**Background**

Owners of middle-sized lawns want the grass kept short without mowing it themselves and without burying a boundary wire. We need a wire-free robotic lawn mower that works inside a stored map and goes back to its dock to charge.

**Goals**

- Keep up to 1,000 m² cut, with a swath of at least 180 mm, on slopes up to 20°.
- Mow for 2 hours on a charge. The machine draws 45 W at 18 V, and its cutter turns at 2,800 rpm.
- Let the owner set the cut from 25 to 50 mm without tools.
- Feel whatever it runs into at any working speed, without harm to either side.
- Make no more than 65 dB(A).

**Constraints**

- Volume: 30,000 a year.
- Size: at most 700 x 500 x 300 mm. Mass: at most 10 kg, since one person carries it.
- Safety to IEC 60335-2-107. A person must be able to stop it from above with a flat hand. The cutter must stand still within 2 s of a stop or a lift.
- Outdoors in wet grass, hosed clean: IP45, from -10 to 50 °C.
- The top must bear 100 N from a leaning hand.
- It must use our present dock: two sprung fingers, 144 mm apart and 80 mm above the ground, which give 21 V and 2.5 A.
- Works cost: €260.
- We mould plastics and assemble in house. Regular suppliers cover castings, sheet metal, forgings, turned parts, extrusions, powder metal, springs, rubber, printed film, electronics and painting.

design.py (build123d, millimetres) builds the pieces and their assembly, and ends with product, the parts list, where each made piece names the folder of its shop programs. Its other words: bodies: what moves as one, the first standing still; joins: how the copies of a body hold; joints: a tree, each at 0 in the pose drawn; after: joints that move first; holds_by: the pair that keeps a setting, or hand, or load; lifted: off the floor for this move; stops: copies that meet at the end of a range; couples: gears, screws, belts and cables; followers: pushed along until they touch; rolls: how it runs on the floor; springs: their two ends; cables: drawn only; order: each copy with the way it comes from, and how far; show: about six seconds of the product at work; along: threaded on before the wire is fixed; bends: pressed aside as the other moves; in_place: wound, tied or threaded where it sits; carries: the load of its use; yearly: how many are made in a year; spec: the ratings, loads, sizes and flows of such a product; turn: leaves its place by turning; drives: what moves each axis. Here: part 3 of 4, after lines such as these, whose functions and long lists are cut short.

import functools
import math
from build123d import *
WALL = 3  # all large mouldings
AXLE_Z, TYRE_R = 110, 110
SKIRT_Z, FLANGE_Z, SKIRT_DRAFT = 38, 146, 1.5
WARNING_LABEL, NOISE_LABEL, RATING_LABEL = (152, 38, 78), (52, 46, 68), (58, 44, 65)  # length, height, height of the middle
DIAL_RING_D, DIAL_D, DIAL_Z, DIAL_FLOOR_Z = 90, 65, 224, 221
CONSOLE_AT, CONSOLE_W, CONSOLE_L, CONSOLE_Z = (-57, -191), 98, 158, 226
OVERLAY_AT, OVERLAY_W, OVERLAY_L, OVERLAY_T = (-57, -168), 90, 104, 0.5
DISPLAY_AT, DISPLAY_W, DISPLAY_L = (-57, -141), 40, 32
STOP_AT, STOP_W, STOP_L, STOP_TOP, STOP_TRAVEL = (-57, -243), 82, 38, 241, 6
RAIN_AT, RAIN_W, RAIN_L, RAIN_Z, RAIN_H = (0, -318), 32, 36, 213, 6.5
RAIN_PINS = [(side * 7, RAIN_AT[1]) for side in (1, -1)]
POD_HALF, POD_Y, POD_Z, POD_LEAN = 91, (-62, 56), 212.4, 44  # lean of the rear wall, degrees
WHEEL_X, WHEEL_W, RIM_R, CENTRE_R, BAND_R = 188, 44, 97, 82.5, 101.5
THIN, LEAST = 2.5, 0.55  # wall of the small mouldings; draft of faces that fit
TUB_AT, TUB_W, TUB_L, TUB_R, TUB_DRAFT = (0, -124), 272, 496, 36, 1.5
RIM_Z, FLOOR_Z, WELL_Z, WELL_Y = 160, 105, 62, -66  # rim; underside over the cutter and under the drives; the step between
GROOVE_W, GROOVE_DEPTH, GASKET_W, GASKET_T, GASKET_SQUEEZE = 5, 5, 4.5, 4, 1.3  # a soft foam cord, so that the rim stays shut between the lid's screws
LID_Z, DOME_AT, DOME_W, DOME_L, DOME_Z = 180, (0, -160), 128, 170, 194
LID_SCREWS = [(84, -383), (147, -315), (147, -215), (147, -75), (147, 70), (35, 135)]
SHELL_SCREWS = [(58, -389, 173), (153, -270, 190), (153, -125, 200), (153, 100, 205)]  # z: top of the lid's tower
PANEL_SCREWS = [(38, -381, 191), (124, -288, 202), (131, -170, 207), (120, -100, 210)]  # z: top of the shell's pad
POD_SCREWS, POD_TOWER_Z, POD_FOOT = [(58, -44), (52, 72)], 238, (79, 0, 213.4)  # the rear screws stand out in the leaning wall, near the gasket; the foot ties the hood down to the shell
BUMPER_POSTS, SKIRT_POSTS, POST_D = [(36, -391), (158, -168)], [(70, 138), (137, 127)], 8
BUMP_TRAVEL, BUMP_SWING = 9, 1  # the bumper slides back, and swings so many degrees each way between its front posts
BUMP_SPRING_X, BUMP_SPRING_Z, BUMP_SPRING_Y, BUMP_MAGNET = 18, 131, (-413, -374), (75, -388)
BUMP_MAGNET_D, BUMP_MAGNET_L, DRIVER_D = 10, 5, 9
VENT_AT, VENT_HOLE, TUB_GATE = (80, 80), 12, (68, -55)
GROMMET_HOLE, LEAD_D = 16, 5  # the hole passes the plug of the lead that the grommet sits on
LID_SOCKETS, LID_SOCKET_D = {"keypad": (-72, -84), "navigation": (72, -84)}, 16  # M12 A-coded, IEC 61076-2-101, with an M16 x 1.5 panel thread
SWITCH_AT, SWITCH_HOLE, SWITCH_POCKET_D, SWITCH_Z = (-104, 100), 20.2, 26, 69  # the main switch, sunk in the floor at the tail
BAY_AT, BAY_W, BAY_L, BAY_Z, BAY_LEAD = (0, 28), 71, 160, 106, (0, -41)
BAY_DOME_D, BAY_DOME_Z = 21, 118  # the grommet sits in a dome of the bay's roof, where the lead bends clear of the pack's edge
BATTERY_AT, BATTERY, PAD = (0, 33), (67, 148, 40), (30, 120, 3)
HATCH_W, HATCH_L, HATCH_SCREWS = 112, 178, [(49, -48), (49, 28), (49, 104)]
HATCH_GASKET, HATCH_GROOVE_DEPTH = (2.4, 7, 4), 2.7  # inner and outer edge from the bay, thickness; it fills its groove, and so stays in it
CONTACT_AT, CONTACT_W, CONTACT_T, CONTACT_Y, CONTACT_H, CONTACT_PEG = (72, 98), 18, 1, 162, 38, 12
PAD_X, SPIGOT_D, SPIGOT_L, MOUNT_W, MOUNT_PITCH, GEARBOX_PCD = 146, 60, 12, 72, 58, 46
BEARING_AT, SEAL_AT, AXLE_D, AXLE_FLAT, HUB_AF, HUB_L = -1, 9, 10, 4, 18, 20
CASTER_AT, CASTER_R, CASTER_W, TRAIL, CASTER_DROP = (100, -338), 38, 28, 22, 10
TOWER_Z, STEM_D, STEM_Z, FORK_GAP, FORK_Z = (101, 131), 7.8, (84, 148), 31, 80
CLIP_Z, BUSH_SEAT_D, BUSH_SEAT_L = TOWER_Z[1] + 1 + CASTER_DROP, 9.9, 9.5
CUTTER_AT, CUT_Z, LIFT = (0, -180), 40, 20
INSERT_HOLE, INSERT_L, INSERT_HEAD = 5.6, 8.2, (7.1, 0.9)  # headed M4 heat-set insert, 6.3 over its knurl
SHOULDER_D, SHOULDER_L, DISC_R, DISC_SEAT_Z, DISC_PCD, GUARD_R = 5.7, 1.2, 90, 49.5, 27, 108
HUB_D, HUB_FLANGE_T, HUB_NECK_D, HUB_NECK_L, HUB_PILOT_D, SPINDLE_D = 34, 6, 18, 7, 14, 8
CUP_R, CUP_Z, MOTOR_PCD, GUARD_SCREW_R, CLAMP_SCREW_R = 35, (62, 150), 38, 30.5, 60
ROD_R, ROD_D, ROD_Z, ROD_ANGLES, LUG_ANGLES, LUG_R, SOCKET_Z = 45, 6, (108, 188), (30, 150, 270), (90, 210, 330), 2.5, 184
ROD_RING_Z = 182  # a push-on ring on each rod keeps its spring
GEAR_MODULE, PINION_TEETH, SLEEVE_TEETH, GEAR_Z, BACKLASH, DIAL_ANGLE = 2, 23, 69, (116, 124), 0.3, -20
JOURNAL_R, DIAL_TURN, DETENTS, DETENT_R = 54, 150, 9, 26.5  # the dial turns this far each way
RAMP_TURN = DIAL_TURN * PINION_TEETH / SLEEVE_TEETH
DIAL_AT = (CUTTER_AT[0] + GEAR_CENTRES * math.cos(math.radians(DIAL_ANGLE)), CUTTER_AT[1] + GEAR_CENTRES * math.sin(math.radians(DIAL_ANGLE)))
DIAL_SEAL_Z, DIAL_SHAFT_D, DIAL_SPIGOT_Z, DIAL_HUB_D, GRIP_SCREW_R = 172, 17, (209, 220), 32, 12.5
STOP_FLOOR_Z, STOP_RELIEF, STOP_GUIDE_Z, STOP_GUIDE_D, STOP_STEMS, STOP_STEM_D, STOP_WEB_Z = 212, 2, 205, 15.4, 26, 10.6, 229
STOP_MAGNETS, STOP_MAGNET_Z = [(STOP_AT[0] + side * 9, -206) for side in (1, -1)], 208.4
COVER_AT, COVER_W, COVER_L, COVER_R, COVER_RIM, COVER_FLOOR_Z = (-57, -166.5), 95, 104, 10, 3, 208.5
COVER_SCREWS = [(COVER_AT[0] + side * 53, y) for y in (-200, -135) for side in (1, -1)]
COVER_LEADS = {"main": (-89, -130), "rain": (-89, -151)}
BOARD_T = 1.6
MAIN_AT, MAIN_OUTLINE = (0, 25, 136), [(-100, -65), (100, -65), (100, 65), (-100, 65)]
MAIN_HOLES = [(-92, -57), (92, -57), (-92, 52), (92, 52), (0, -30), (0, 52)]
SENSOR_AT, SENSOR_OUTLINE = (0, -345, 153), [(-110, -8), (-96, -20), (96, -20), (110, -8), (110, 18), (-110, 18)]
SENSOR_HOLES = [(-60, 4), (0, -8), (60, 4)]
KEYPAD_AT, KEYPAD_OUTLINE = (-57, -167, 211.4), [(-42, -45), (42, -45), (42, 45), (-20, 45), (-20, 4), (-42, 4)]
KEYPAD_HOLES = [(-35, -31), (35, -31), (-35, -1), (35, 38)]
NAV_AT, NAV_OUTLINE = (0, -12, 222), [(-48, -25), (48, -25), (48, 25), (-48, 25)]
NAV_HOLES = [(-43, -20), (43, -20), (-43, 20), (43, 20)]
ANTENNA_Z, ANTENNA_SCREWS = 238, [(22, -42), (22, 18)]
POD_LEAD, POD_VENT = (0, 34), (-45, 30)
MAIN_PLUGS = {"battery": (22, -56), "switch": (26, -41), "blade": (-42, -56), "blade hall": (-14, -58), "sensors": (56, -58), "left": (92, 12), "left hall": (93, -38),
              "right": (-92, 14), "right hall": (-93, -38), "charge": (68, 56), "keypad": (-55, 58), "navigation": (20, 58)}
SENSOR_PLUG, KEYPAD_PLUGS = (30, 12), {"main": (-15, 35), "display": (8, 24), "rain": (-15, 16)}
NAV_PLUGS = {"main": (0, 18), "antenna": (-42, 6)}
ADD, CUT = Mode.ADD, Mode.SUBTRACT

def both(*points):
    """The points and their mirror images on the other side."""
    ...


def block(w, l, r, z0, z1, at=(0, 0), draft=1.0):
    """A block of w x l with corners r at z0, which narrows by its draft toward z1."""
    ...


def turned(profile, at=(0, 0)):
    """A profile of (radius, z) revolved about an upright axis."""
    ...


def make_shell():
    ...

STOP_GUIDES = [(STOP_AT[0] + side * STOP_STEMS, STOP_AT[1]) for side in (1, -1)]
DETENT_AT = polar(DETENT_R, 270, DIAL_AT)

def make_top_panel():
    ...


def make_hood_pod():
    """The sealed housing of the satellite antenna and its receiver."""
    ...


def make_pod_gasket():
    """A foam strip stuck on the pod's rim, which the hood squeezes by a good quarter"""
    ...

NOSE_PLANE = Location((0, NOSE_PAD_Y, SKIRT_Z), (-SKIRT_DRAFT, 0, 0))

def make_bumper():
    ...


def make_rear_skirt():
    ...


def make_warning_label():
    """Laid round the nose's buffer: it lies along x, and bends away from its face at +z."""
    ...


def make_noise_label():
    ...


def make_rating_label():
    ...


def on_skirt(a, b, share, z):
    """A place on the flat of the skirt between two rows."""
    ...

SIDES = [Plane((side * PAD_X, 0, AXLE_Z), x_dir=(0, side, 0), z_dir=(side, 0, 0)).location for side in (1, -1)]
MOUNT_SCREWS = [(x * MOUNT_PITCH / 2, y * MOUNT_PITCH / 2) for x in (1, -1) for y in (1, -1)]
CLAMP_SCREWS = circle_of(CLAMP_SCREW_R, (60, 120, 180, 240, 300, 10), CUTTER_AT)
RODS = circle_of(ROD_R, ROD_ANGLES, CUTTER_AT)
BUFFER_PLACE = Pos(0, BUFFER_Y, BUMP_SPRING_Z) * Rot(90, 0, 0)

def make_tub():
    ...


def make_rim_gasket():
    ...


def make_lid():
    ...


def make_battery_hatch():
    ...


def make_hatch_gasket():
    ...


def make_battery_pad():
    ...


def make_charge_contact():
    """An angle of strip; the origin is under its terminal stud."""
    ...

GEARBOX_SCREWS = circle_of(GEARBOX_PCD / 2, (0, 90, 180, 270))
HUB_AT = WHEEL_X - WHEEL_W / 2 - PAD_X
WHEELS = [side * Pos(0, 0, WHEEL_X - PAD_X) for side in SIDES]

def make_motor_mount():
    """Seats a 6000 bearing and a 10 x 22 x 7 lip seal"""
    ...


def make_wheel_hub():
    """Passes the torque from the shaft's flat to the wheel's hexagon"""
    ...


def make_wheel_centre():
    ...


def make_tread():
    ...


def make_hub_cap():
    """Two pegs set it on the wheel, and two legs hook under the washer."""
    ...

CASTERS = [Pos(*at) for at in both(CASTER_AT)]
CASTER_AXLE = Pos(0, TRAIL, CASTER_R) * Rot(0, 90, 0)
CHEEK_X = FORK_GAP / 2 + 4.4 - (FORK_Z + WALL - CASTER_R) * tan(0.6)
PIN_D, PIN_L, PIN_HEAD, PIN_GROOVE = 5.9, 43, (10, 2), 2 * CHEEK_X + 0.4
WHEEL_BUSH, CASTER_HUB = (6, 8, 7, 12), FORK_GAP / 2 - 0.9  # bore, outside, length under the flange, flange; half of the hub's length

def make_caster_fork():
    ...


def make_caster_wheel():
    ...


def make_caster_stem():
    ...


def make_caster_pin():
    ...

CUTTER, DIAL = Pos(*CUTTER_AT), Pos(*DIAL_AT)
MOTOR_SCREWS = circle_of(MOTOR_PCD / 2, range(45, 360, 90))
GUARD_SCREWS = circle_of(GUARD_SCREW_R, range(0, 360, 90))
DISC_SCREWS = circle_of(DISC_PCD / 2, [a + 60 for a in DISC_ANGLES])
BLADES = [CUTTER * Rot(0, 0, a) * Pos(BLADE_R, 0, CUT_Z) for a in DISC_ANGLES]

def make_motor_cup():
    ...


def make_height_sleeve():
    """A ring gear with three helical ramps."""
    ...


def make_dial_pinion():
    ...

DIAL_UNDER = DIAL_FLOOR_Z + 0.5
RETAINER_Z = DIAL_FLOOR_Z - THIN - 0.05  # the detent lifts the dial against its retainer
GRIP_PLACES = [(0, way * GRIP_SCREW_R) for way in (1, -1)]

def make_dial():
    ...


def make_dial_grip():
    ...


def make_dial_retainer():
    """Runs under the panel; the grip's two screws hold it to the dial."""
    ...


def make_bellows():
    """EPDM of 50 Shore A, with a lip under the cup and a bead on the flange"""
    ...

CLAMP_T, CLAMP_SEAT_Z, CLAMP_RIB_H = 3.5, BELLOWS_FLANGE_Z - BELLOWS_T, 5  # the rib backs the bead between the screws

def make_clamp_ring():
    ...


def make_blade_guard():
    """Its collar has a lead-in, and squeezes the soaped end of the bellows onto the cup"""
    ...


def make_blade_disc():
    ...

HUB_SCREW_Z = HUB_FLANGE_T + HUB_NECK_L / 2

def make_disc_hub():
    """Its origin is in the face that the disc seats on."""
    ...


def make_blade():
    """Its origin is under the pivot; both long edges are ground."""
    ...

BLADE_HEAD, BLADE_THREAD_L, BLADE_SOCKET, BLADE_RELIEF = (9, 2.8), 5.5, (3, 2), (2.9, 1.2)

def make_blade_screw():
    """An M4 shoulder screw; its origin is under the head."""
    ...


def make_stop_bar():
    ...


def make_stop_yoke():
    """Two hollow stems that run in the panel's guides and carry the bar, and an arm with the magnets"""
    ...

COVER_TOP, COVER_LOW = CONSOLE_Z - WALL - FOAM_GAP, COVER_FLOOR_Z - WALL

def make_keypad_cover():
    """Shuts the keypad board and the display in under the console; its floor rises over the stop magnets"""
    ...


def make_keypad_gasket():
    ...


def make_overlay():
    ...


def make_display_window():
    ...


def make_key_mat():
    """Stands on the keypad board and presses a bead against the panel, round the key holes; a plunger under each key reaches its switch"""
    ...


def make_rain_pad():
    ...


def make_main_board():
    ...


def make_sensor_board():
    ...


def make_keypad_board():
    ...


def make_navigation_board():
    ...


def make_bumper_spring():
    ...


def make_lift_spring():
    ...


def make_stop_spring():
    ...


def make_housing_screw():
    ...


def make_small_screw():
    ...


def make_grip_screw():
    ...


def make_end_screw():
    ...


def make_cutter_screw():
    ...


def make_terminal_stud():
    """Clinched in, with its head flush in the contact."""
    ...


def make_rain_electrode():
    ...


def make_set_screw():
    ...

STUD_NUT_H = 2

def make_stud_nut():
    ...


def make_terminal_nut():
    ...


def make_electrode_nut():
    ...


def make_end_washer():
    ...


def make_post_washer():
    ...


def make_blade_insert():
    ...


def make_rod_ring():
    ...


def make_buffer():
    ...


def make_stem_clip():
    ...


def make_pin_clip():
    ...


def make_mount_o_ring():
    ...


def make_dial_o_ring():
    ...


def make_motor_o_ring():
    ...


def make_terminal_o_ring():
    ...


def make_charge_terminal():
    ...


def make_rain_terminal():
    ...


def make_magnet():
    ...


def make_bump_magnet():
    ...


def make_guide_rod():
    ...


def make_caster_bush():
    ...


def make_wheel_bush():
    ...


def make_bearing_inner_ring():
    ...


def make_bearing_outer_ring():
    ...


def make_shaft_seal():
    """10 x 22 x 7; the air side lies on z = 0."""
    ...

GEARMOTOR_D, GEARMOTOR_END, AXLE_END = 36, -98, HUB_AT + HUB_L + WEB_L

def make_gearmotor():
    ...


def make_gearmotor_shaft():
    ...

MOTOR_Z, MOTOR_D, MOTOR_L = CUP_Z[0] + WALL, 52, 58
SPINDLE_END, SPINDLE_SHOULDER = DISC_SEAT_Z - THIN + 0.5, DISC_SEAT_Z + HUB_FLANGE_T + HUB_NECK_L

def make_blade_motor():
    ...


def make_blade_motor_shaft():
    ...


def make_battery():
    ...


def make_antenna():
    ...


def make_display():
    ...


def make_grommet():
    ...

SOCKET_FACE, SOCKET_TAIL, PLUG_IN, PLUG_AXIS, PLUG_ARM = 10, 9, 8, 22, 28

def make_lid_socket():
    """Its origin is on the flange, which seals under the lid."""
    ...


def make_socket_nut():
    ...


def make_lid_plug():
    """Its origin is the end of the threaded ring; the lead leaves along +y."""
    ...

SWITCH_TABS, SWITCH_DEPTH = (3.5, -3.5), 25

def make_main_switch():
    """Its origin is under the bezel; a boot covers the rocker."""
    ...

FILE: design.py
def make_caster_cap():
    """Stretched over the tower, it shuts the stem's bore off from the inside of the tub."""
    with BuildPart() as cap:
        add(turned([(7.7, 0), (9.2, 0), (9.2, 25), (8.2, 26), (0, 26), (0, 24.5), (7.7, 24.5)]))
    return cap.part


def make_vent():
    with BuildPart() as vent:
        add(turned([(0, 5), (7, 5), (8, 4), (8, 0), (6, 0), (6, -WALL), (6.35, -WALL), (5.6, -7), (5.1, -7), (5.1, 1), (0, 1)]))
        add([Rot(0, 0, a) * block(14, 2.5, 0, -7, 0, draft=0) for a in (0, 60, 120)], mode=CUT)
    return vent.part


BALL_R, BALL_Z, BALL_STROKE = 2.25, DIAL_UNDER - 1.2, 1.25


def make_plunger_body():
    with BuildPart() as body:
        add(turned([(0, -8), (3.6, -8), (4, -7.4), (4, 0), (4.8, 0), (4.8, 0.3), (2.1, 0.3), (2.1, 0.1), (2.3, 0.1), (2.3, -7), (0, -7)]))
    return body.part


def make_plunger_ball():
    with BuildPart() as ball:
        Sphere(BALL_R)
    return ball.part


# ---------------------------------------------------------------- places
FLIP = Rot(180, 0, 0)


def above(places, z, frame=Location()):
    return [frame * Pos(x, y, z) for x, y in places]


def below(places, z, frame=Location()):
    """Places for what goes in from underneath."""
    return [at * FLIP for at in above(places, z, frame)]


BATTERY_Z = WELL_Z + (BAY_Z - WELL_Z - BATTERY[2]) / 2
CONTACTS, TERMINAL_Z = both(CONTACT_AT), WELL_Z + WALL + STUD_NUT_H
LID_PLUG_Z = LID_Z - WALL + SOCKET_FACE - PLUG_IN
RAIN_UNDER = RAIN_Z - THIN

if __name__ == "__main__":
    screw, small_screw, cutter_screw, end_screw, end_washer, magnet = make_housing_screw(), make_small_screw(), make_cutter_screw(), make_end_screw(), make_end_washer(), make_magnet()
    mount, gearmotor, gearmotor_shaft, inner_ring, outer_ring = make_motor_mount(), make_gearmotor(), make_gearmotor_shaft(), make_bearing_inner_ring(), make_bearing_outer_ring()
    shaft_seal, mount_o_ring, wheel_hub, wheel_centre, tread, hub_cap = make_shaft_seal(), make_mount_o_ring(), make_wheel_hub(), make_wheel_centre(), make_tread(), make_hub_cap()
    fork, caster_wheel, stem, pin, bush, stem_clip, pin_clip = make_caster_fork(), make_caster_wheel(), make_caster_stem(), make_caster_pin(), make_caster_bush(), make_stem_clip(), make_pin_clip()
    blade, blade_screw, insert, rod, lift_spring, bumper_spring, stop_spring = make_blade(), make_blade_screw(), make_blade_insert(), make_guide_rod(), make_lift_spring(), make_bumper_spring(), make_stop_spring()
    contact, terminal_stud, terminal_nut, charge_terminal, pad, grommet = make_charge_contact(), make_terminal_stud(), make_terminal_nut(), make_charge_terminal(), make_battery_pad(), make_grommet()
    electrode, electrode_nut, rain_terminal, post_washer, terminal_o_ring = make_rain_electrode(), make_electrode_nut(), make_rain_terminal(), make_post_washer(), make_terminal_o_ring()
    grip_screw, caster_cap, bump_magnet, stud_nut = make_grip_screw(), make_caster_cap(), make_bump_magnet(), make_stud_nut()
    vent, lid_socket, socket_nut, lid_plug, rod_ring, wheel_bush = make_vent(), make_lid_socket(), make_socket_nut(), make_lid_plug(), make_rod_ring(), make_wheel_bush()
    assembly = Compound(children=[
        make_tub(),  # Chassis tub-1
        make_lid(),  # Chassis lid-1
        Pos(*TUB_AT, RIM_Z - GROOVE_DEPTH) * make_rim_gasket(),  # Rim gasket-1
        *[at * screw for at in above(both(*LID_SCREWS), RIM_Z + WALL)],  # Lid screw
        *[at * grommet for at in below([BAY_LEAD], BAY_DOME_Z) + below([POD_LEAD], POD_Z) + below(COVER_LEADS.values(), COVER_LOW)],  # Grommet
        *[at * vent for at in above([VENT_AT], LID_Z) + below([POD_VENT], POD_Z)],  # Vent
        Pos(*LID_SOCKETS["keypad"], LID_Z - WALL) * lid_socket,  # Keypad socket-1
        Pos(*LID_SOCKETS["navigation"], LID_Z - WALL) * lid_socket,  # Navigation socket-1
        *[at * socket_nut for at in above(LID_SOCKETS.values(), LID_Z)],  # Socket nut
        Pos(*LID_SOCKETS["keypad"], LID_PLUG_Z) * lid_plug,  # Keypad plug-1
        Pos(*LID_SOCKETS["navigation"], LID_PLUG_Z) * lid_plug,  # Navigation plug-1
        Pos(*SWITCH_AT, SWITCH_Z) * FLIP * make_main_switch(),  # Main switch-1
        Pos(*BATTERY_AT, BATTERY_Z) * make_battery(),  # Battery-1
        *[Pos(*BATTERY_AT, z - PAD[2] / 2) * pad for z in ((BATTERY_Z + BATTERY[2] + BAY_Z) / 2, (BATTERY_Z + WELL_Z) / 2)],  # Battery foam
        Pos(*BAY_AT, WELL_Z + HATCH_GROOVE_DEPTH - HATCH_GASKET[2]) * make_hatch_gasket(),  # Hatch gasket-1
        make_battery_hatch(),  # Battery hatch-1
        *[at * screw for at in below(both(*HATCH_SCREWS), WELL_Z - WALL)],  # Hatch screw
        *[at * contact for at in above(CONTACTS, WELL_Z - CONTACT_T)],  # Charge contact
        *[at * terminal_o_ring for at in above(CONTACTS, WELL_Z + 0.6)],  # Terminal O-ring
        *[at * terminal_stud for at in above(CONTACTS, WELL_Z - CONTACT_T)],  # Terminal stud
        *[at * stud_nut for at in above(CONTACTS, WELL_Z + WALL)],  # Stud nut
        *[at * charge_terminal for at in above(CONTACTS, TERMINAL_Z)],  # Charge terminal
        *[at * terminal_nut for at in above(CONTACTS, TERMINAL_Z + 0.75)],  # Terminal nut
        Pos(*MAIN_AT) * make_main_board(),  # Main board-1
        *[at * small_screw for at in above(MAIN_HOLES, BOARD_T, Pos(*MAIN_AT))],  # Main board screw
        Pos(*SENSOR_AT) * make_sensor_board(),  # Sensor board-1
        *[at * small_screw for at in above(SENSOR_HOLES, BOARD_T, Pos(*SENSOR_AT))],  # Sensor board screw
        *[side * mount for side in SIDES],  # Motor mount
        *[side * Pos(0, 0, 0.95) * mount_o_ring for side in SIDES],  # Mount O-ring
        *[at * screw for side in SIDES for at in above(MOUNT_SCREWS, WALL, side)],  # Mount screw
        *[side * gearmotor for side in SIDES],  # Gearmotor
        *[side * gearmotor_shaft for side in SIDES],  # Gearmotor shaft
        *[at * screw for side in SIDES for at in below(GEARBOX_SCREWS, -SPIGOT_L - 3, side)],  # Gearmotor screw
        *[side * Pos(0, 0, BEARING_AT) * outer_ring for side in SIDES],  # Bearing outer ring
        *[side * Pos(0, 0, BEARING_AT) * inner_ring for side in SIDES],  # Bearing inner ring
        *[side * Pos(0, 0, SEAL_AT + 7) * FLIP * shaft_seal for side in SIDES],  # Shaft seal
        *[side * Pos(0, 0, HUB_AT) * wheel_hub for side in SIDES],  # Wheel hub
        *[at * wheel_centre for at in WHEELS],  # Wheel centre
        *[at * tread for at in WHEELS],  # Tread
        *[side * Pos(0, 0, AXLE_END) * end_washer for side in SIDES],  # Wheel washer
        *[side * Pos(0, 0, AXLE_END + 1) * end_screw for side in SIDES],  # Wheel screw
        *[at * Pos(0, 0, WHEEL_W / 2 - 2.5) * hub_cap for at in WHEELS],  # Hub cap
        *[at * bush for at in above(both(CASTER_AT), TOWER_Z[1]) + below(both(CASTER_AT), TOWER_Z[0])],  # Caster bush
        *[at * caster_cap for at in above(both(CASTER_AT), TOWER_Z[1] - 5.5)],  # Caster cap
        *[at * fork for at in CASTERS],  # Caster fork
        *[at * stem for at in CASTERS],  # Caster stem
        *[at * Pos(0, 0, CLIP_Z) * stem_clip for at in CASTERS],  # Stem clip
        *[at * Pos(0, 0, STEM_Z[1] - 3) * magnet for at in CASTERS],  # Lift magnet
        *[at * CASTER_AXLE * caster_wheel for at in CASTERS],  # Caster wheel
        *[at * CASTER_AXLE * way * Pos(0, 0, CASTER_HUB) * wheel_bush for at in CASTERS for way in (Location(), FLIP)],  # Wheel bush
        *[at * CASTER_AXLE * Pos(0, 0, CHEEK_X + 0.06) * pin for at in CASTERS],  # Caster pin
        *[at * CASTER_AXLE * Pos(0, 0, CHEEK_X - PIN_GROOVE - 0.66) * pin_clip for at in CASTERS],  # Pin clip
        *[at * rod for at in above(RODS, ROD_Z[0])],  # Guide rod
        *[at * lift_spring for at in above(RODS, CUP_Z[1])],  # Lift spring
        *[at * rod_ring for at in above(RODS, ROD_RING_Z)],  # Rod ring
        CUTTER * make_height_sleeve(),  # Height sleeve-1
        DIAL * make_dial_pinion(),  # Dial pinion-1
        DIAL * Pos(0, 0, DIAL_SEAL_Z + 1.5) * make_dial_o_ring(),  # Dial O-ring-1
        DIAL * make_dial(),  # Dial-1
        DIAL * Pos(0, 0, RETAINER_Z - THIN) * make_dial_retainer(),  # Dial retainer-1
        *[at * grip_screw for at in below(GRIP_PLACES, RETAINER_Z - THIN, DIAL)],  # Grip screw
        DIAL * Pos(0, 0, DIAL_UNDER + WALL) * make_dial_grip(),  # Dial grip-1
        Pos(*DETENT_AT, DIAL_FLOOR_Z) * make_plunger_body(),  # Detent plunger-1
        Pos(*DETENT_AT, BALL_Z) * make_plunger_ball(),  # Detent ball-1
        CUTTER * make_motor_cup(),  # Motor cup-1
        CUTTER * Pos(0, 0, MOTOR_Z - 0.57) * make_motor_o_ring(),  # Motor O-ring-1
        CUTTER * make_blade_motor(),  # Blade motor-1
        CUTTER * make_blade_motor_shaft(),  # Blade motor shaft-1
        *[at * cutter_screw for at in below(MOTOR_SCREWS, CUP_Z[0], CUTTER)],  # Blade motor screw
        CUTTER * make_bellows(),  # Bellows-1
        CUTTER * make_clamp_ring(),  # Bellows clamp ring-1
        *[at * small_screw for at in below(CLAMP_SCREWS, FLOOR_Z - CLAMP_T)],  # Clamp ring screw
        CUTTER * make_blade_guard(),  # Blade guard-1
        *[at * small_screw for at in below(GUARD_SCREWS, CUP_Z[0] - THIN, CUTTER)],  # Guard screw
        CUTTER * Pos(0, 0, DISC_SEAT_Z) * make_disc_hub(),  # Disc hub-1
        CUTTER * Location((8.5, 0, DISC_SEAT_Z + HUB_SCREW_Z), (0, 90, 0)) * make_set_screw(),  # Hub set screw-1
        CUTTER * Pos(0, 0, DISC_SEAT_Z - THIN - 1) * end_washer,  # Spindle washer-1
        CUTTER * Pos(0, 0, DISC_SEAT_Z - THIN - 1) * FLIP * end_screw,  # Spindle screw-1
        CUTTER * make_blade_disc(),  # Blade disc-1
        *[at * cutter_screw for at in below(DISC_SCREWS, DISC_SEAT_Z - THIN, CUTTER)],  # Disc screw
        *[at * Pos(0, 0, SHOULDER_L) * FLIP * insert for at in BLADES],  # Blade insert
        *[at * blade for at in BLADES],  # Blade
        *[at * FLIP * blade_screw for at in BLADES],  # Blade screw
        make_bumper(),  # Bumper-1
        *[Location((x, y + BUMP_MAGNET_L / 2, FLANGE_Z - BUMP_MAGNET_D / 2), (90, 0, 0)) * bump_magnet for x, y in both(BUMP_MAGNET)],  # Bump magnet
        *[Location((x, y, BUMP_SPRING_Z), (90, 0, 0)) * bumper_spring for x, y in both((BUMP_SPRING_X, BUMP_SPRING_Y[1]))],  # Bumper spring
        BUFFER_PLACE * make_buffer(),  # Bumper buffer-1
        *[at * post_washer for at in below(both(*BUMPER_POSTS), FLANGE_Z - WALL - 0.2)],  # Post washer
        *[at * screw for at in below(both(*BUMPER_POSTS), FLANGE_Z - WALL - 1.4)],  # Post screw
        NOSE_PLANE * Location((0, -0.02, WARNING_LABEL[2] - SKIRT_Z), (90, 0, 0)) * make_warning_label(),  # Warning label-1
        on_skirt(2, 4, 0.46, NOISE_LABEL[2]) * make_noise_label(),  # Noise label-1
        on_skirt(4, 6, 0.9, RATING_LABEL[2]) * make_rating_label(),  # Rating label-1
        make_rear_skirt(),  # Rear skirt-1
        *[at * screw for at in below(both(*SKIRT_POSTS), FLANGE_Z - WALL)],  # Skirt screw
        make_shell(),  # Shell-1
        *[Pos(x, y, z - WALL) * FLIP * screw for x, y, z in both(*SHELL_SCREWS)],  # Shell screw
        make_top_panel(),  # Top panel-1
        *[Pos(x, y, z - 3.4) * FLIP * small_screw for x, y, z in both(*PANEL_SCREWS)],  # Panel screw
        *[Pos(x, y, z - 3.4) * FLIP * small_screw for x, y, z in both(POD_FOOT)],  # Pod foot screw
        make_stop_bar(),  # Stop bar-1
        make_stop_yoke(),  # Stop yoke-1
        *[at * magnet for at in above(STOP_MAGNETS, STOP_MAGNET_Z - 3)],  # Stop magnet
        *[at * stop_spring for at in above(STOP_GUIDES, STOP_FLOOR_Z)],  # Stop spring
        *[at * small_screw for at in below(STOP_GUIDES, STOP_WEB_Z - THIN)],  # Stop screw
        Pos(0, 0, CONSOLE_Z - OVERLAY_T) * make_overlay(),  # Overlay-1
        Pos(*DISPLAY_AT, CONSOLE_Z - OVERLAY_T - 1) * make_display_window(),  # Display window-1
        Pos(*DISPLAY_AT, CONSOLE_Z - WALL) * make_display(),  # Display-1
        make_key_mat(),  # Key mat-1
        Pos(*KEYPAD_AT) * make_keypad_board(),  # Keypad board-1
        *[at * small_screw for at in below(KEYPAD_HOLES, 0, Pos(*KEYPAD_AT))],  # Keypad screw
        Pos(*COVER_AT, COVER_TOP) * make_keypad_gasket(),  # Keypad gasket-1
        make_keypad_cover(),  # Keypad cover-1
        *[at * small_screw for at in below(COVER_SCREWS, COVER_LOW)],  # Keypad cover screw
        Pos(*RAIN_AT, RAIN_Z) * make_rain_pad(),  # Rain sensor pad-1

        *[at * electrode for at in above(RAIN_PINS, RAIN_Z + RAIN_H - 1)],  # Rain electrode
        *[at * Rot(0, 0, -90) * rain_terminal for at in below(RAIN_PINS, RAIN_UNDER)],  # Rain terminal
        *[at * electrode_nut for at in below(RAIN_PINS, RAIN_UNDER - 0.75)],  # Electrode nut
        make_hood_pod(),  # Hood pod-1
        *[at * screw for at in below(both(*POD_SCREWS), POD_TOWER_Z - WALL)],  # Pod screw
        make_pod_gasket(),  # Pod gasket-1
        Pos(*NAV_AT) * make_navigation_board(),  # Navigation board-1
        *[at * small_screw for at in above(NAV_HOLES, BOARD_T, Pos(*NAV_AT))],  # Navigation board screw
        Pos(*NAV_AT[:2], ANTENNA_Z) * make_antenna(),  # Antenna-1
        *[at * small_screw for at in above(both(*ANTENNA_SCREWS), ANTENNA_Z + BOARD_T)],  # Antenna screw
    ])


# ---------------------------------------------------------------- product
def made(name, material, finish, **more):
    return {name: {"folder": name.lower().replace(" ", "_"), "material": material, "finish": finish, **more}}


def bought(what, *names, **more):
    return {name: {"bought": what, **more} for name in names}


def each(name, count, first=1):
    return [f"{name}-{k}" for k in range(first, first + count)]


def tapped(d, pitch, start, end, male=False):
    return {"male": male, "d": d, "pitch": pitch, "from": list(start), "to": list(end)}


def put(copies, way, travel):
    return {"put": [copies] if isinstance(copies, str) else copies, "from": list(way), "travel": travel}


def group(name, first, *steps):
    return {"group": name, "steps": [{"put": [first]}, *steps]}


def lead(d, finish, *points):
    """A cable through points; a point is on the chassis and follows its neighbours, unless it gives a direction and a body."""
    spots = [Vector(*p[:3]) for p in points]
    ways = [p[3] if len(p) > 3 else tuple(((spots[k + 1] - spots[k]).normalized() + (spots[k] - spots[k - 1]).normalized()).normalized()) for k, p in enumerate(points)]
    return {"d": d, "finish": finish, "through": [[p[4] if len(p) > 4 else "chassis", list(p[:3]), list(way)] for p, way in zip(points, ways)]}


def plug(origin, at, way, high=4):
    return origin[0] + at[0], origin[1] + at[1], origin[2] + BOARD_T + high, way


def cover_exit(name, aside=0):
    """From a socket of the keypad board, out through its grommet."""
    (x, y), (u, v) = COVER_LEADS[name], KEYPAD_PLUGS[name]
    return plug(KEYPAD_AT, (u, v), RIGHT, 3), (x + aside, y, COVER_FLOOR_Z + 3, DOWN), (x + aside, y, COVER_LOW - 1.5, DOWN)


def lid_plug_end(name):
    x, y = LID_SOCKETS[name]
    return x, y + PLUG_ARM, LID_PLUG_Z + PLUG_AXIS, FRONT


def pigtail(name):
    return *LID_SOCKETS[name], LID_Z - WALL - SOCKET_TAIL, DOWN


def main_plug(name):
    return plug(MAIN_AT, MAIN_PLUGS[name], DOWN)


TOP, DOWN, LEFT, RIGHT, FRONT, BACK = (0, 0, 1), (0, 0, -1), (1, 0, 0), (-1, 0, 0), (0, -1, 0), (0, 1, 0)
SIDE_NAMES = [(1, "left", 1), (2, "right", -1)]
RED, BLACK, SILVER, STAINLESS = "#c8353a plastic", "black plastic", "#d4d4d8 paint", "stainless steel"
GEARMOTOR = "brushless planetary gear motor 36 mm, 18 V, 15 W, 169:1, 42 rpm, 3.3 N m, Hall encoder"
BLADE_MOTOR = "brushless motor 52 mm, 18 V, 60 W, 2800 rpm, 0.2 N m, Hall encoder, two sealed ball bearings"
PLUNGER = "press-in ball plunger 8 x 8 with collar, stainless, 14 to 24 N"
SPINDLE = [*CUTTER_AT, CUT_Z]
LOOP_Z = LID_Z + 17  # the looms' slack lies between lid and shell

product = {
    "name": "Wire-free robotic lawn mower",
    "yearly": 30000,
    "pieces": {
        **made("Shell", "ASA", RED), **made("Top panel", "ASA", SILVER), **made("Hood pod", "ASA", BLACK), **made("Bumper", "ASA", BLACK), **made("Rear skirt", "ASA", BLACK),
        **made("Stop bar", "ASA", "#d2262c plastic"), **made("Dial", "ASA", "#a9aab0 paint"), **made("Dial grip", "ASA", BLACK), **made("Rain sensor pad", "ASA", "#303134 plastic"),
        **made("Overlay", "PC", "#8f9194 plastic"), **made("Display window", "PC", "clear"), **made("Key mat", "silicone", "light grey rubber"),
        **made("Warning label", "PET", "#e8dc22 plastic"), **made("Noise label", "PET", "#e8dc22 plastic"), **made("Rating label", "PET", "#c4c6c4 plastic"),
        **made("Chassis tub", "PP-GF30", BLACK), **made("Chassis lid", "PP-GF30", "dark grey plastic"), **made("Battery hatch", "PP-GF30", BLACK),
        **made("Hatch gasket", "foam", "black foam"), **made("Keypad gasket", "foam", "black foam"), **made("Battery foam", "foam", "dark grey foam"),  # closed-cell EPDM
        **made("Keypad cover", "ASA", BLACK), **made("Stop yoke", "acetal (POM)", "white plastic"),
        **made("Charge contact", "brass C260", "nickel"), **made("Motor mount", "PA6-GF30", BLACK), **made("Wheel hub", "sintered stainless steel", STAINLESS),
        **made("Wheel centre", "PP", RED), **made("Tread", "TPE", "black rubber"), **made("Hub cap", "PP", RED),
        **made("Caster fork", "PA6-GF30", BLACK), **made("Caster wheel", "PP", BLACK), **made("Caster stem", "stainless steel 304", STAINLESS), **made("Caster pin", "stainless steel 304", STAINLESS),
        **made("Motor cup", "PA6-GF30", BLACK), **made("Height sleeve", "acetal (POM)", "white plastic"), **made("Dial pinion", "PA6", BLACK), **made("Dial retainer", "acetal (POM)", "white plastic"),
        **made("Bellows", "rubber EPDM", "black rubber"), **made("Bellows clamp ring", "PP-GF30", BLACK), **made("Blade guard", "PP", BLACK), **made("Blade disc", "PA6-GF30", "dark grey plastic"),
        **made("Disc hub", "aluminium 6061-T6", "anodised aluminium", threads=[*(tapped(4, 0.7, (*at, 0), (*at, HUB_FLANGE_T)) for at in DISC_SCREWS), tapped(4, 0.7, (HUB_NECK_D / 2, 0, HUB_SCREW_Z), (SPINDLE_D / 2, 0, HUB_SCREW_Z))]),
        **made("Blade", "stainless steel 420", STAINLESS), **made("Blade screw", "stainless steel 304", STAINLESS, threads=[tapped(4, 0.7, (0, 0, -SHOULDER_L - BLADE_RELIEF[1]), (0, 0, -SHOULDER_L - BLADE_THREAD_L), True)]),
        **made("Bumper spring", "stainless steel 304", STAINLESS), **made("Lift spring", "stainless steel 304", STAINLESS), **made("Stop spring", "stainless steel 304", STAINLESS),
        **made("Main board", "FR4", "green"), **made("Sensor board", "FR4", "green"), **made("Keypad board", "FR4", "green"), **made("Navigation board", "FR4", "green"),
        **bought(GEARMOTOR, "Gearmotor", material="steel", finish="zinc steel", grams=400),
        **bought(GEARMOTOR, "Gearmotor shaft", material="stainless steel", finish=STAINLESS, grams=42, threads=[tapped(5, 0.8, (0, 0, AXLE_END), (0, 0, AXLE_END - 13))]),
        **bought(BLADE_MOTOR, "Blade motor", material="steel", finish="zinc steel", grams=550, threads=[tapped(4, 0.7, (*at, MOTOR_Z), (*at, MOTOR_Z + 7)) for at in MOTOR_SCREWS]),
        **bought(BLADE_MOTOR, "Blade motor shaft", material="stainless steel", finish=STAINLESS, grams=38, threads=[tapped(5, 0.8, (0, 0, SPINDLE_END), (0, 0, SPINDLE_END + 13))]),
        **bought("lithium-ion battery pack 5S2P 18650, 18 V, 7 Ah, 126 Wh, with protection board, thermistor and a keyed 3-pole socket", "Battery", material="cells in a PVC sleeve", finish="blue plastic", grams=590),
        **bought("active dual-band GNSS patch antenna on an 84 mm ground plane, 3.3 V", "Antenna", material="ceramic", finish="white plastic", grams=70),
        **bought("round snap-in rocker switch with sealing boot and gasket, hole 20, on-off, 16 A 24 V DC, IP65", "Main switch", material="PA6", finish=BLACK, grams=7),
        **{name: part for what, poles in (("Keypad", 8), ("Navigation", 4)) for name, part in (
            bought(f"circular connector M12 A, {poles} pins, panel, rear mount, IP67, with a 300 mm pigtail", f"{what} socket", material="PA6", finish=BLACK, grams=12,
                   threads=[tapped(LID_SOCKET_D, 1.5, (0, 0, 0), (0, 0, SOCKET_FACE), True), tapped(12, 1, (0, 0, SOCKET_FACE), (0, 0, SOCKET_FACE - PLUG_IN))])
            | bought(f"circular cable plug M12 A, {poles} pins, angled, IP67, moulded on its lead", f"{what} plug", material="PA6", finish=BLACK, grams=12, threads=[tapped(12, 1, (0, 0, 0), (0, 0, PLUG_IN + 0.5), True)])).items()},
        **bought("connector lock nut M16 x 1.5, 19 across flats", "Socket nut", material="PA6", finish=BLACK, grams=0.5, threads=[tapped(LID_SOCKET_D, 1.5, (0, 0, 0), (0, 0, 3))]),
        **bought("self-adhesive closed-cell EPDM foam strip 3 x 3, 690 long, joined to a ring", "Pod gasket", material="foam", finish="black foam", grams=1),
        **bought("push-in rubber buffer 14 x 14, stem 6, EPDM 60 Shore A", "Bumper buffer", material="rubber", finish="black rubber", grams=2.8),
        **bought("push-on retaining washer for a 6 mm shaft, 15 x 1.3, stainless", "Rod ring", material="stainless steel", finish=STAINLESS, grams=0.4),
        **bought("flanged plain bush 6 x 8 x 8, flange 12, plastic", "Wheel bush", material="filled pa6 with solid lubricant", finish="dark grey plastic", grams=0.35),
        **bought("graphic LCD module 128 x 96, 40 x 32 view, 3.3 V, I2C", "Display", material="glass", finish="#a4b0dc plastic", grams=12),
        **bought(PLUNGER, "Detent plunger", material="stainless steel", finish=STAINLESS, grams=2), **bought(PLUNGER, "Detent ball", material="hardened steel", finish="hardened steel", grams=0.4),
        **bought("closed-cell silicone foam cord 4.5 x 4, soft grade ASTM D1056 2D1, 1490 long, joined to a ring", "Rim gasket", material="foam", finish="white foam", grams=5.5),
        **bought("snap-in membrane vent for a 12 mm hole, 3 mm panel, IP67", "Vent", material="PA6", finish=BLACK, grams=1.5),
        **bought("push-in rubber sealing grommet for a 16 mm hole, 5 mm cable, 3 mm panel, EPDM", "Grommet", material="rubber", finish="black rubber", grams=1.7),
        **bought("rubber end cap for 16 mm tube, 24.5 deep, EPDM", "Caster cap", material="rubber", finish="black rubber", grams=2.7),
        **bought("rotary shaft seal 10 x 22 x 7, type AS, nbr", "Shaft seal", material="rubber", finish="black rubber", grams=4.6),
        **bought("flanged plain bush 8 x 10 x 10, flange 15, plastic", "Caster bush", material="filled pa6 with solid lubricant", finish="dark grey plastic", grams=0.55),
        **bought("crimp ring terminal M4, 0.5-1.5 mm2", "Charge terminal", material="copper", finish="tin", grams=0.7),
        **bought("crimp ring terminal M3, 0.25-0.5 mm2", "Rain terminal", material="copper", finish="tin", grams=0.5),
        **bought("large or penny washer ISO7093 M5, 15 x 1, stainless", "Wheel washer", "Spindle washer", material="stainless steel", finish=STAINLESS, grams=1.2),
        **bought("large or penny washer M4, 20 x 1.2, stainless", "Post washer", material="stainless steel", finish=STAINLESS, grams=2.8),
        **bought("BEARING 6000", "Bearing inner ring", "Bearing outer ring"), **bought("ORING 60x2.5", "Mount O-ring"), **bought("ORING 17x2", "Dial O-ring"), **bought("ORING 4x1.5", "Terminal O-ring"), **bought("ORING 46x1.5", "Motor O-ring"),
        **bought("MAGNET 5x3", "Lift magnet", "Stop magnet"), **bought("MAGNET 10x5", "Bump magnet"),  # stop magnets north pole up; the others work either way round
        **bought("headed heat-set insert M4 x 8.2, knurl 6.3, for a 5.6 hole, brass", "Blade insert", material="brass", finish="brass", grams=1.2, threads=[tapped(4, 0.7, (0, 0, 0), (0, 0, -INSERT_L))]),
        **bought("ISO2338 6x80", "Guide rod", finish=STAINLESS),
        **bought("DIN6799 7", "Stem clip", finish=STAINLESS), **bought("DIN6799 5", "Pin clip", finish=STAINLESS),
        **bought("TAPPING 4.2x13", "Lid screw", "Hatch screw", "Mount screw", "Gearmotor screw", "Post screw", "Skirt screw", "Shell screw", "Pod screw", finish=STAINLESS),
        **bought("TAPPING 2.9x9.5", "Main board screw", "Sensor board screw", "Clamp ring screw", "Guard screw", "Panel screw", "Pod foot screw", "Keypad screw", "Keypad cover screw", "Stop screw",
                 "Navigation board screw", "Antenna screw", finish=STAINLESS),
        **bought("TAPPING 2.9x16", "Grip screw", finish=STAINLESS),
        # The machine screws of wheels and cutter, the blade screws too, come with a locking patch on their threads
        **bought("ISO7380 M5x12", "Wheel screw", "Spindle screw", finish=STAINLESS), **bought("ISO7380 M4x8", "Blade motor screw", "Disc screw", finish=STAINLESS),
        **bought("STUD M4x15", "Terminal stud", finish=STAINLESS),
        **bought("ISO4035 M4", "Stud nut", finish=STAINLESS), **bought("ISO10511 M4", "Terminal nut", finish=STAINLESS), **bought("ISO4026 M4x5", "Hub set screw", finish=STAINLESS),
        **bought("ISO7380 M3x16", "Rain electrode", finish=STAINLESS), **bought("ISO10511 M3", "Electrode nut", finish=STAINLESS),
    },
    "bodies": {
        "chassis": ["Chassis tub-1"],
        **{f"{side} wheel": [f"{name}-{k}" for name in ("Gearmotor shaft", "Bearing inner ring", "Wheel hub", "Wheel centre", "Tread", "Wheel washer", "Wheel screw", "Hub cap")] for k, side, _ in SIDE_NAMES},
        **{f"{side} caster": [f"{name}-{k}" for name in ("Caster fork", "Caster stem", "Stem clip", "Lift magnet", "Caster pin", "Pin clip")] for k, side, _ in SIDE_NAMES},
        **{f"{side} caster wheel": [f"Caster wheel-{k}", *each("Wheel bush", 2, 2 * k - 1)] for k, side, _ in SIDE_NAMES},
        "dial": ["Dial-1", "Dial pinion-1", "Dial grip-1", "Dial retainer-1", *each("Grip screw", 2)],
        "detent": ["Detent ball-1"],
        "sleeve": ["Height sleeve-1"],
        "cutter": ["Motor cup-1", "Motor O-ring-1", "Blade motor-1", *each("Blade motor screw", 4), "Blade guard-1", *each("Guard screw", 4)],
        "disc": ["Blade motor shaft-1", "Disc hub-1", "Hub set screw-1", "Spindle washer-1", "Spindle screw-1", "Blade disc-1", *each("Disc screw", 3), *each("Blade insert", 3), *each("Blade screw", 3)],
        **{f"blade {k}": [f"Blade-{k}"] for k in (1, 2, 3)},
        "bumper": ["Bumper-1", *each("Bump magnet", 2), "Warning label-1", "Noise label-1", "Rating label-1"],
        "stop bar": ["Stop bar-1", *each("Stop magnet", 2), "Stop yoke-1", *each("Stop screw", 2)],
    },
    "joins": [
        *[[f"{a}-{k}", f"{b}-{k}", how] for k in (1, 2) for a, b, how in (
            ("Bearing outer ring", "Motor mount", "press"), ("Bearing inner ring", "Gearmotor shaft", "press"), ("Shaft seal", "Motor mount", "press"), ("Tread", "Wheel centre", "overmould"),
            ("Hub cap", "Wheel washer", "snap"), ("Caster fork", "Caster stem", "overmould"), ("Lift magnet", "Caster stem", "glue"), ("Terminal stud", "Charge contact", "press"))],  # the studs are clinched
        *[[copy, "Chassis tub-1", "press"] for copy in each("Caster bush", 4) + each("Guide rod", 3) + each("Caster cap", 2) + ["Bumper buffer-1"]],
        *[[copy, "Blade disc-1", "press"] for copy in each("Blade insert", 3)],  # knurled, and melted in
        *[[copy, "Bumper-1", "glue"] for copy in each("Bump magnet", 2)],
        *[[copy, "Stop yoke-1", "press"] for copy in each("Stop magnet", 2)],
        *[[f"Rod ring-{k}", f"Guide rod-{k}", "press"] for k in (1, 2, 3)],
        *[[copy, f"Caster wheel-{k}", "press"] for k in (1, 2) for copy in each("Wheel bush", 2, 2 * k - 1)],
        *[[copy, "Battery-1", "glue"] for copy in each("Battery foam", 2)],
        *[[f"{name} label-1", "Bumper-1", "glue"] for name in ("Warning", "Noise", "Rating")],
        ["Detent plunger-1", "Top panel-1", "press"], ["Overlay-1", "Top panel-1", "glue"], ["Display window-1", "Top panel-1", "glue"],
        ["Display-1", "Top panel-1", "glue"], ["Pod gasket-1", "Hood pod-1", "glue"], ["Keypad gasket-1", "Keypad cover-1", "glue"],
        *[[copy, f"{housing}-1", "snap"] for housing, copies in (("Chassis tub", ["Grommet-1", "Main switch-1"]), ("Chassis lid", ["Vent-1"]), ("Hood pod", ["Grommet-2", "Vent-2"]),
                                                                ("Keypad cover", each("Grommet", 2, 3))) for copy in copies],
    ],
    "joints": [
        *[{"name": f"{side} drive", "type": "hinge", "on": "chassis", "moves": f"{side} wheel", "at": [way * WHEEL_X, 0, AXLE_Z], "axis": [1, 0, 0]} for _, side, way in SIDE_NAMES],
        *[{"name": f"{side} swivel", "type": "turn-slide", "on": "chassis", "moves": f"{side} caster", "at": [way * CASTER_AT[0], CASTER_AT[1], TOWER_Z[0]], "axis": [0, 0, -1],
           "range": {"slide": [0, CASTER_DROP], "turn": [-180, 180]}, "holds_by": "load", "lifted": True} for _, side, way in SIDE_NAMES],
        *[{"name": f"{side} caster axle", "type": "hinge", "on": f"{side} caster", "moves": f"{side} caster wheel", "at": [way * CASTER_AT[0], CASTER_AT[1] + TRAIL, CASTER_R], "axis": [1, 0, 0]} for _, side, way in SIDE_NAMES],
        {"name": "height dial", "type": "hinge", "on": "chassis", "moves": "dial", "at": [*DIAL_AT, DIAL_Z], "axis": [0, 0, 1], "range": [-DIAL_TURN, DIAL_TURN], "holds_by": ["Detent ball-1", "Dial-1"]},
        {"name": "detent", "type": "slide", "on": "chassis", "moves": "detent", "at": [*DETENT_AT, BALL_Z], "axis": [0, 0, -1], "range": [0, BALL_STROKE]},
        {"name": "height sleeve", "type": "hinge", "on": "chassis", "moves": "sleeve", "at": [*CUTTER_AT, GEAR_Z[0]], "axis": [0, 0, 1], "range": [-RAMP_TURN, RAMP_TURN]},
        {"name": "cutter lift", "type": "slide", "on": "chassis", "moves": "cutter", "at": [*CUTTER_AT, CUP_Z[1]], "axis": [0, 0, 1], "range": [-LIFT, LIFT]},
        {"name": "blade disc", "type": "hinge", "on": "cutter", "moves": "disc", "at": SPINDLE, "axis": [0, 0, 1]},
        # Centrifugal force holds the blades out; a stone folds them back.
        *[{"name": f"blade pivot {k}", "type": "hinge", "on": "disc", "moves": f"blade {k}", "at": list(at.position), "axis": [0, 0, 1], "holds_by": "load"} for k, at in enumerate(BLADES, 1)],
        # A blow on the nose slides the bumper back. One on a corner or a flank swings it, and so lifts it off its stops against the springs, which centre it again.
        {"name": "bump", "type": "turn-slide", "on": "chassis", "moves": "bumper", "at": [0, BUMPER_POSTS[0][1], FLANGE_Z], "axis": [0, 1, 0], "about": [0, 0, 1],
         "range": {"slide": [0, BUMP_TRAVEL], "turn": [-BUMP_SWING, BUMP_SWING]}, "after": {"bump.slide": BUMP_TRAVEL / 2}},
        {"name": "stop", "type": "slide", "on": "chassis", "moves": "stop bar", "at": [*STOP_AT, STOP_TOP], "axis": [0, 0, -1], "range": [0, STOP_TRAVEL]},
    ],
    "stops": [
        *[{"joint": "height dial", "at": at, "between": ["Dial pinion-1", "Chassis lid-1"]} for at in (-DIAL_TURN, DIAL_TURN)],
        *[{"joint": "bump.slide", "at": at, "between": ["Bumper-1", "Chassis tub-1"]} for at in (0, BUMP_TRAVEL)],
        {"joint": "stop", "at": 0, "between": ["Stop yoke-1", "Top panel-1"]}, {"joint": "stop", "at": STOP_TRAVEL, "between": ["Stop bar-1", "Top panel-1"]},
    ],
    "couples": [{"follows": "height sleeve", "drive": "height dial", "ratio": -PINION_TEETH / SLEEVE_TEETH, "between": ["Height sleeve-1", "Dial pinion-1"]}],
    "followers": [{"joint": "cutter lift", "between": ["Motor cup-1", "Height sleeve-1"], "toward": -1}, {"joint": "detent", "between": ["Detent ball-1", "Dial-1"], "toward": -1}],
    "bends": [["Bumper buffer-1", "Bumper-1"]],
    "springs": [
        *[{"copy": f"Lift spring-{k}", "from": ["cutter", [*at, CUP_Z[1]]], "to": ["chassis", [*at, ROD_RING_Z]]} for k, at in enumerate(RODS, 1)],
        *[{"copy": f"Bumper spring-{k}", "from": ["chassis", [way * BUMP_SPRING_X, BUMP_SPRING_Y[1], BUMP_SPRING_Z]], "to": ["bumper", [way * BUMP_SPRING_X, BUMP_SPRING_Y[0], BUMP_SPRING_Z]]} for k, _, way in SIDE_NAMES],
        *[{"copy": f"Stop spring-{k}", "from": ["chassis", [*at, STOP_FLOOR_Z]], "to": ["stop bar", [*at, STOP_TOP - THIN]]} for k, at in enumerate(STOP_GUIDES, 1)],
        {"copy": "Bellows-1", "from": ["cutter", [*CUTTER_AT, CUP_Z[0]]], "to": ["chassis", [*CUTTER_AT, FLOOR_Z]]},
    ],
    "rolls": {"along": [0, -1, 0], "wheels": [[f"{side} {joint}", f"{copy}-{k}"] for k, side, _ in SIDE_NAMES for joint, copy in (("drive", "Tread"), ("caster axle", "Caster wheel"))]},
    "drives": [
        *[{"joint": f"{side} drive", "by": [f"Gearmotor-{k}", f"Gearmotor shaft-{k}"], "rated": 3.3, "peak": 7.5, "speed": 252, "brake": False} for k, side, _ in SIDE_NAMES],
        {"joint": "blade disc", "by": ["Blade motor-1", "Blade motor shaft-1"], "rated": 0.2, "peak": 0.4, "speed": 16800, "brake": False},
    ],
    # Rails: 18 V (15 to 21) from the battery through a 12 A fuse and the main switch, 10.5 A at peak; 12 V for the gate drivers, 5 V, 1 A and 3.3 V, 0.5 A from the main board.
    # The dock feeds 21 V, 2.5 A through the charge contacts; it also feeds the 5 V converter, so the controller wakes and charges a pack that has cut out.
    # Left and right gearmotor, 2.5 A peak each, and blade motor, 5 A peak: a three-phase bridge each on the main board, with a phase lead and a Hall lead. There are no brakes: the bridges short the windings, also while the controller is in reset.
    # Stop bar: two Hall switches on the keypad board, by the keypad loom. Each conducts only while its magnet is up; a press, a lost magnet or any broken wire clears its own latch, which brakes all three motors until the keys restart the mower.
    # Lift and bump sensors: sensor board, by the sensor loom. Both casters hanging for 0.2 s, or the tilt sensor, latch the blade off; one caster that hangs is a hollow in the lawn, and the controller stops the blade if that lasts.
    # The tilt sensor's jolt and the wheels' currents tell of blows on shell and tail. The controller holds the top speed to 0.3 m/s, 26 rpm at the wheels; the mower slows from it near mapped edges, and creeps when it reverses.
    # Keys, display and rain electrodes: keypad board. Antenna: navigation board, by the navigation loom, whose supply the controller switches. It steers by satellite and wheel counts, and has no camera.
    # Each grommet comes on its lead, and the lead's small plug passes the grommet's hole. The lid's pigtails are plugged before it is closed, and the top cover's looms have slack to be plugged into the lid last.
    "cables": [
        lead(LEAD_D, "red rubber", *((0, -45.5, BATTERY_Z + z, TOP) for z in (28, 34)), (*BAY_LEAD, BAY_DOME_Z - 1.5, TOP), (*BAY_LEAD, BAY_DOME_Z + 6, TOP), (0, -62, 144, FRONT),
             (20, -94, 146, LEFT), (40, -74, 158, BACK), (28, -50, 165), main_plug("battery")),
        *[lead(2.8, "red rubber", (SWITCH_AT[0], SWITCH_AT[1] + y, SWITCH_Z + SWITCH_DEPTH, TOP), (SWITCH_AT[0], SWITCH_AT[1] + y, 135, TOP), (-80 + y, 70 + y / 2, 153), (-10 + y, 10 + y / 2, 158),
               (18, -14 + y / 2, 158), plug(MAIN_AT, (MAIN_PLUGS["switch"][0], MAIN_PLUGS["switch"][1] + math.copysign(2, y)), DOWN)) for y in SWITCH_TABS],
        *[lead(4, "black rubber", (way * 54, 18, AXLE_Z, BACK), (way * 72, 42, 112), (way * 104, 46, 118), (way * 121, 44, 142), (way * 108, 40, 165), main_plug(side)) for _, side, way in SIDE_NAMES],
        *[lead(3, "grey rubber", (way * 54, -18, AXLE_Z, FRONT), (way * 70, -44, 112), (way * 104, -48, 118), (way * 116, -40, 144), (way * 105, -22, 164), main_plug(f"{side} hall")) for _, side, way in SIDE_NAMES],
        *[lead(d, finish, (x, -180, MOTOR_Z + MOTOR_L, TOP, "cutter"), (x, -180, 142, TOP, "cutter"), (x, -158, 178), (x, -125, 184, BACK), ((2 * x + MAIN_PLUGS[name][0]) / 3, -92, 180), (MAIN_PLUGS[name][0] + 2, -66, 167), (MAIN_PLUGS[name][0], -44, 163), main_plug(name))
          for d, finish, x, name in ((5, "black rubber", -14, "blade"), (3, "grey rubber", -6, "blade hall"))],
        lead(4, "grey rubber", plug(SENSOR_AT, SENSOR_PLUG, TOP), (42, -322, 170), (80, -308, 150), (120.2, -280, 122, BACK), (120.2, -150, 122, BACK), (120.2, -85, 122, BACK), (98, -64, 148), (70, -46, 163), main_plug("sensors")),
        lead(2.5, "red rubber", (CONTACT_AT[0] + 12, CONTACT_AT[1], TERMINAL_Z + 1.7, LEFT), (104, 98, 87), (100, 100, 135), (82, 92, 160), main_plug("charge")),
        lead(2.5, "black rubber", (12 - CONTACT_AT[0], CONTACT_AT[1], TERMINAL_Z + 1.7, LEFT), (-48, 96, 82, TOP), (-46, 100, 130), (-20, 106, 150), (40, 104, 152), (60, 90, 162), main_plug("charge")),
        lead(LEAD_D, "black rubber", *cover_exit("main"), (-89, -112, LOOP_Z - 8, BACK), (-104, -66, LOOP_Z - 6), (-112, -6, LOOP_Z - 4, BACK), (-92, 18, LOOP_Z, LEFT), (-72, -8, LOOP_Z + 3, FRONT), lid_plug_end("keypad")),
        lead(LEAD_D, "black rubber", plug(NAV_AT, NAV_PLUGS["main"], BACK), (*POD_LEAD, POD_Z + 6, DOWN), (*POD_LEAD, POD_Z - 2, DOWN), (18, 34, LOOP_Z - 4, LEFT), (60, 52, LOOP_Z - 3), (96, 50, LOOP_Z - 2), (108, 22, LOOP_Z, FRONT),
             (72, -28, LOOP_Z + 3, FRONT), lid_plug_end("navigation")),
        lead(4, "black rubber", pigtail("keypad"), (-76, -66, 154, BACK), (-72, -30, 160), (-72, 20, 162), (-62, 66, 164), main_plug("keypad")),
        lead(4, "black rubber", pigtail("navigation"), (76, -68, 154, BACK), (62, -20, 166), (36, 30, 164), (22, 68, 162), main_plug("navigation")),
        lead(1.2, "grey rubber", (NAV_AT[0] - 38, NAV_AT[1] + 6, ANTENNA_Z, DOWN), plug(NAV_AT, NAV_PLUGS["antenna"], DOWN)),
        lead(0.4, "orange plastic", (DISPLAY_AT[0] + 8, DISPLAY_AT[1] - 14, CONSOLE_Z - WALL - 3.2, DOWN), (DISPLAY_AT[0] + 8, DISPLAY_AT[1] - 10, 216), plug(KEYPAD_AT, KEYPAD_PLUGS["display"], BACK, 1)),
        *[lead(1.5, finish, *cover_exit("rain", x / 7), (-89 + x / 7, -166, LOOP_Z - 6, FRONT), (-100 + x / 7, -240, LOOP_Z - 6, FRONT), (-60, -272 + x / 7, LOOP_Z - 2), (x, -285, RAIN_UNDER - 4, FRONT), (x, y + 12, RAIN_UNDER - 1.7, FRONT))
          for (x, y), finish in zip(RAIN_PINS, ("red rubber", "black rubber"))],  # the two cores of one round lead
    ],
    "order": [
        {"put": ["Chassis tub-1"]},
        put(each("Caster bush", 2) + each("Guide rod", 3), TOP, 60), put(each("Caster bush", 2, 3) + ["Main switch-1", "Grommet-1"], DOWN, 60), put("Bumper buffer-1", FRONT, 20),
        put("Rear skirt-1", DOWN, 110), put(each("Skirt screw", 4), DOWN, 110),
        *[group(f"{side} contact", f"Charge contact-{k}", put(f"Terminal stud-{k}", DOWN, 15), put(f"Terminal O-ring-{k}", TOP, 15)) for k, side, _ in SIDE_NAMES],
        *[put(f"@{side} contact", DOWN, 50) for _, side, _ in SIDE_NAMES], put(each("Stud nut", 2), TOP, 100), put(each("Charge terminal", 2), TOP, 100), put(each("Terminal nut", 2), TOP, 100),
        put("Height sleeve-1", TOP, 80), put("Dial pinion-1", TOP, 60),
        group("cutter", "Motor cup-1", put("Motor O-ring-1", TOP, 100), put(["Blade motor-1", "Blade motor shaft-1"], TOP, 110), put(each("Blade motor screw", 4), DOWN, 20)),
        put("@cutter", TOP, 145), put(each("Lift spring", 3), TOP, 45), put(each("Rod ring", 3), TOP, 45),
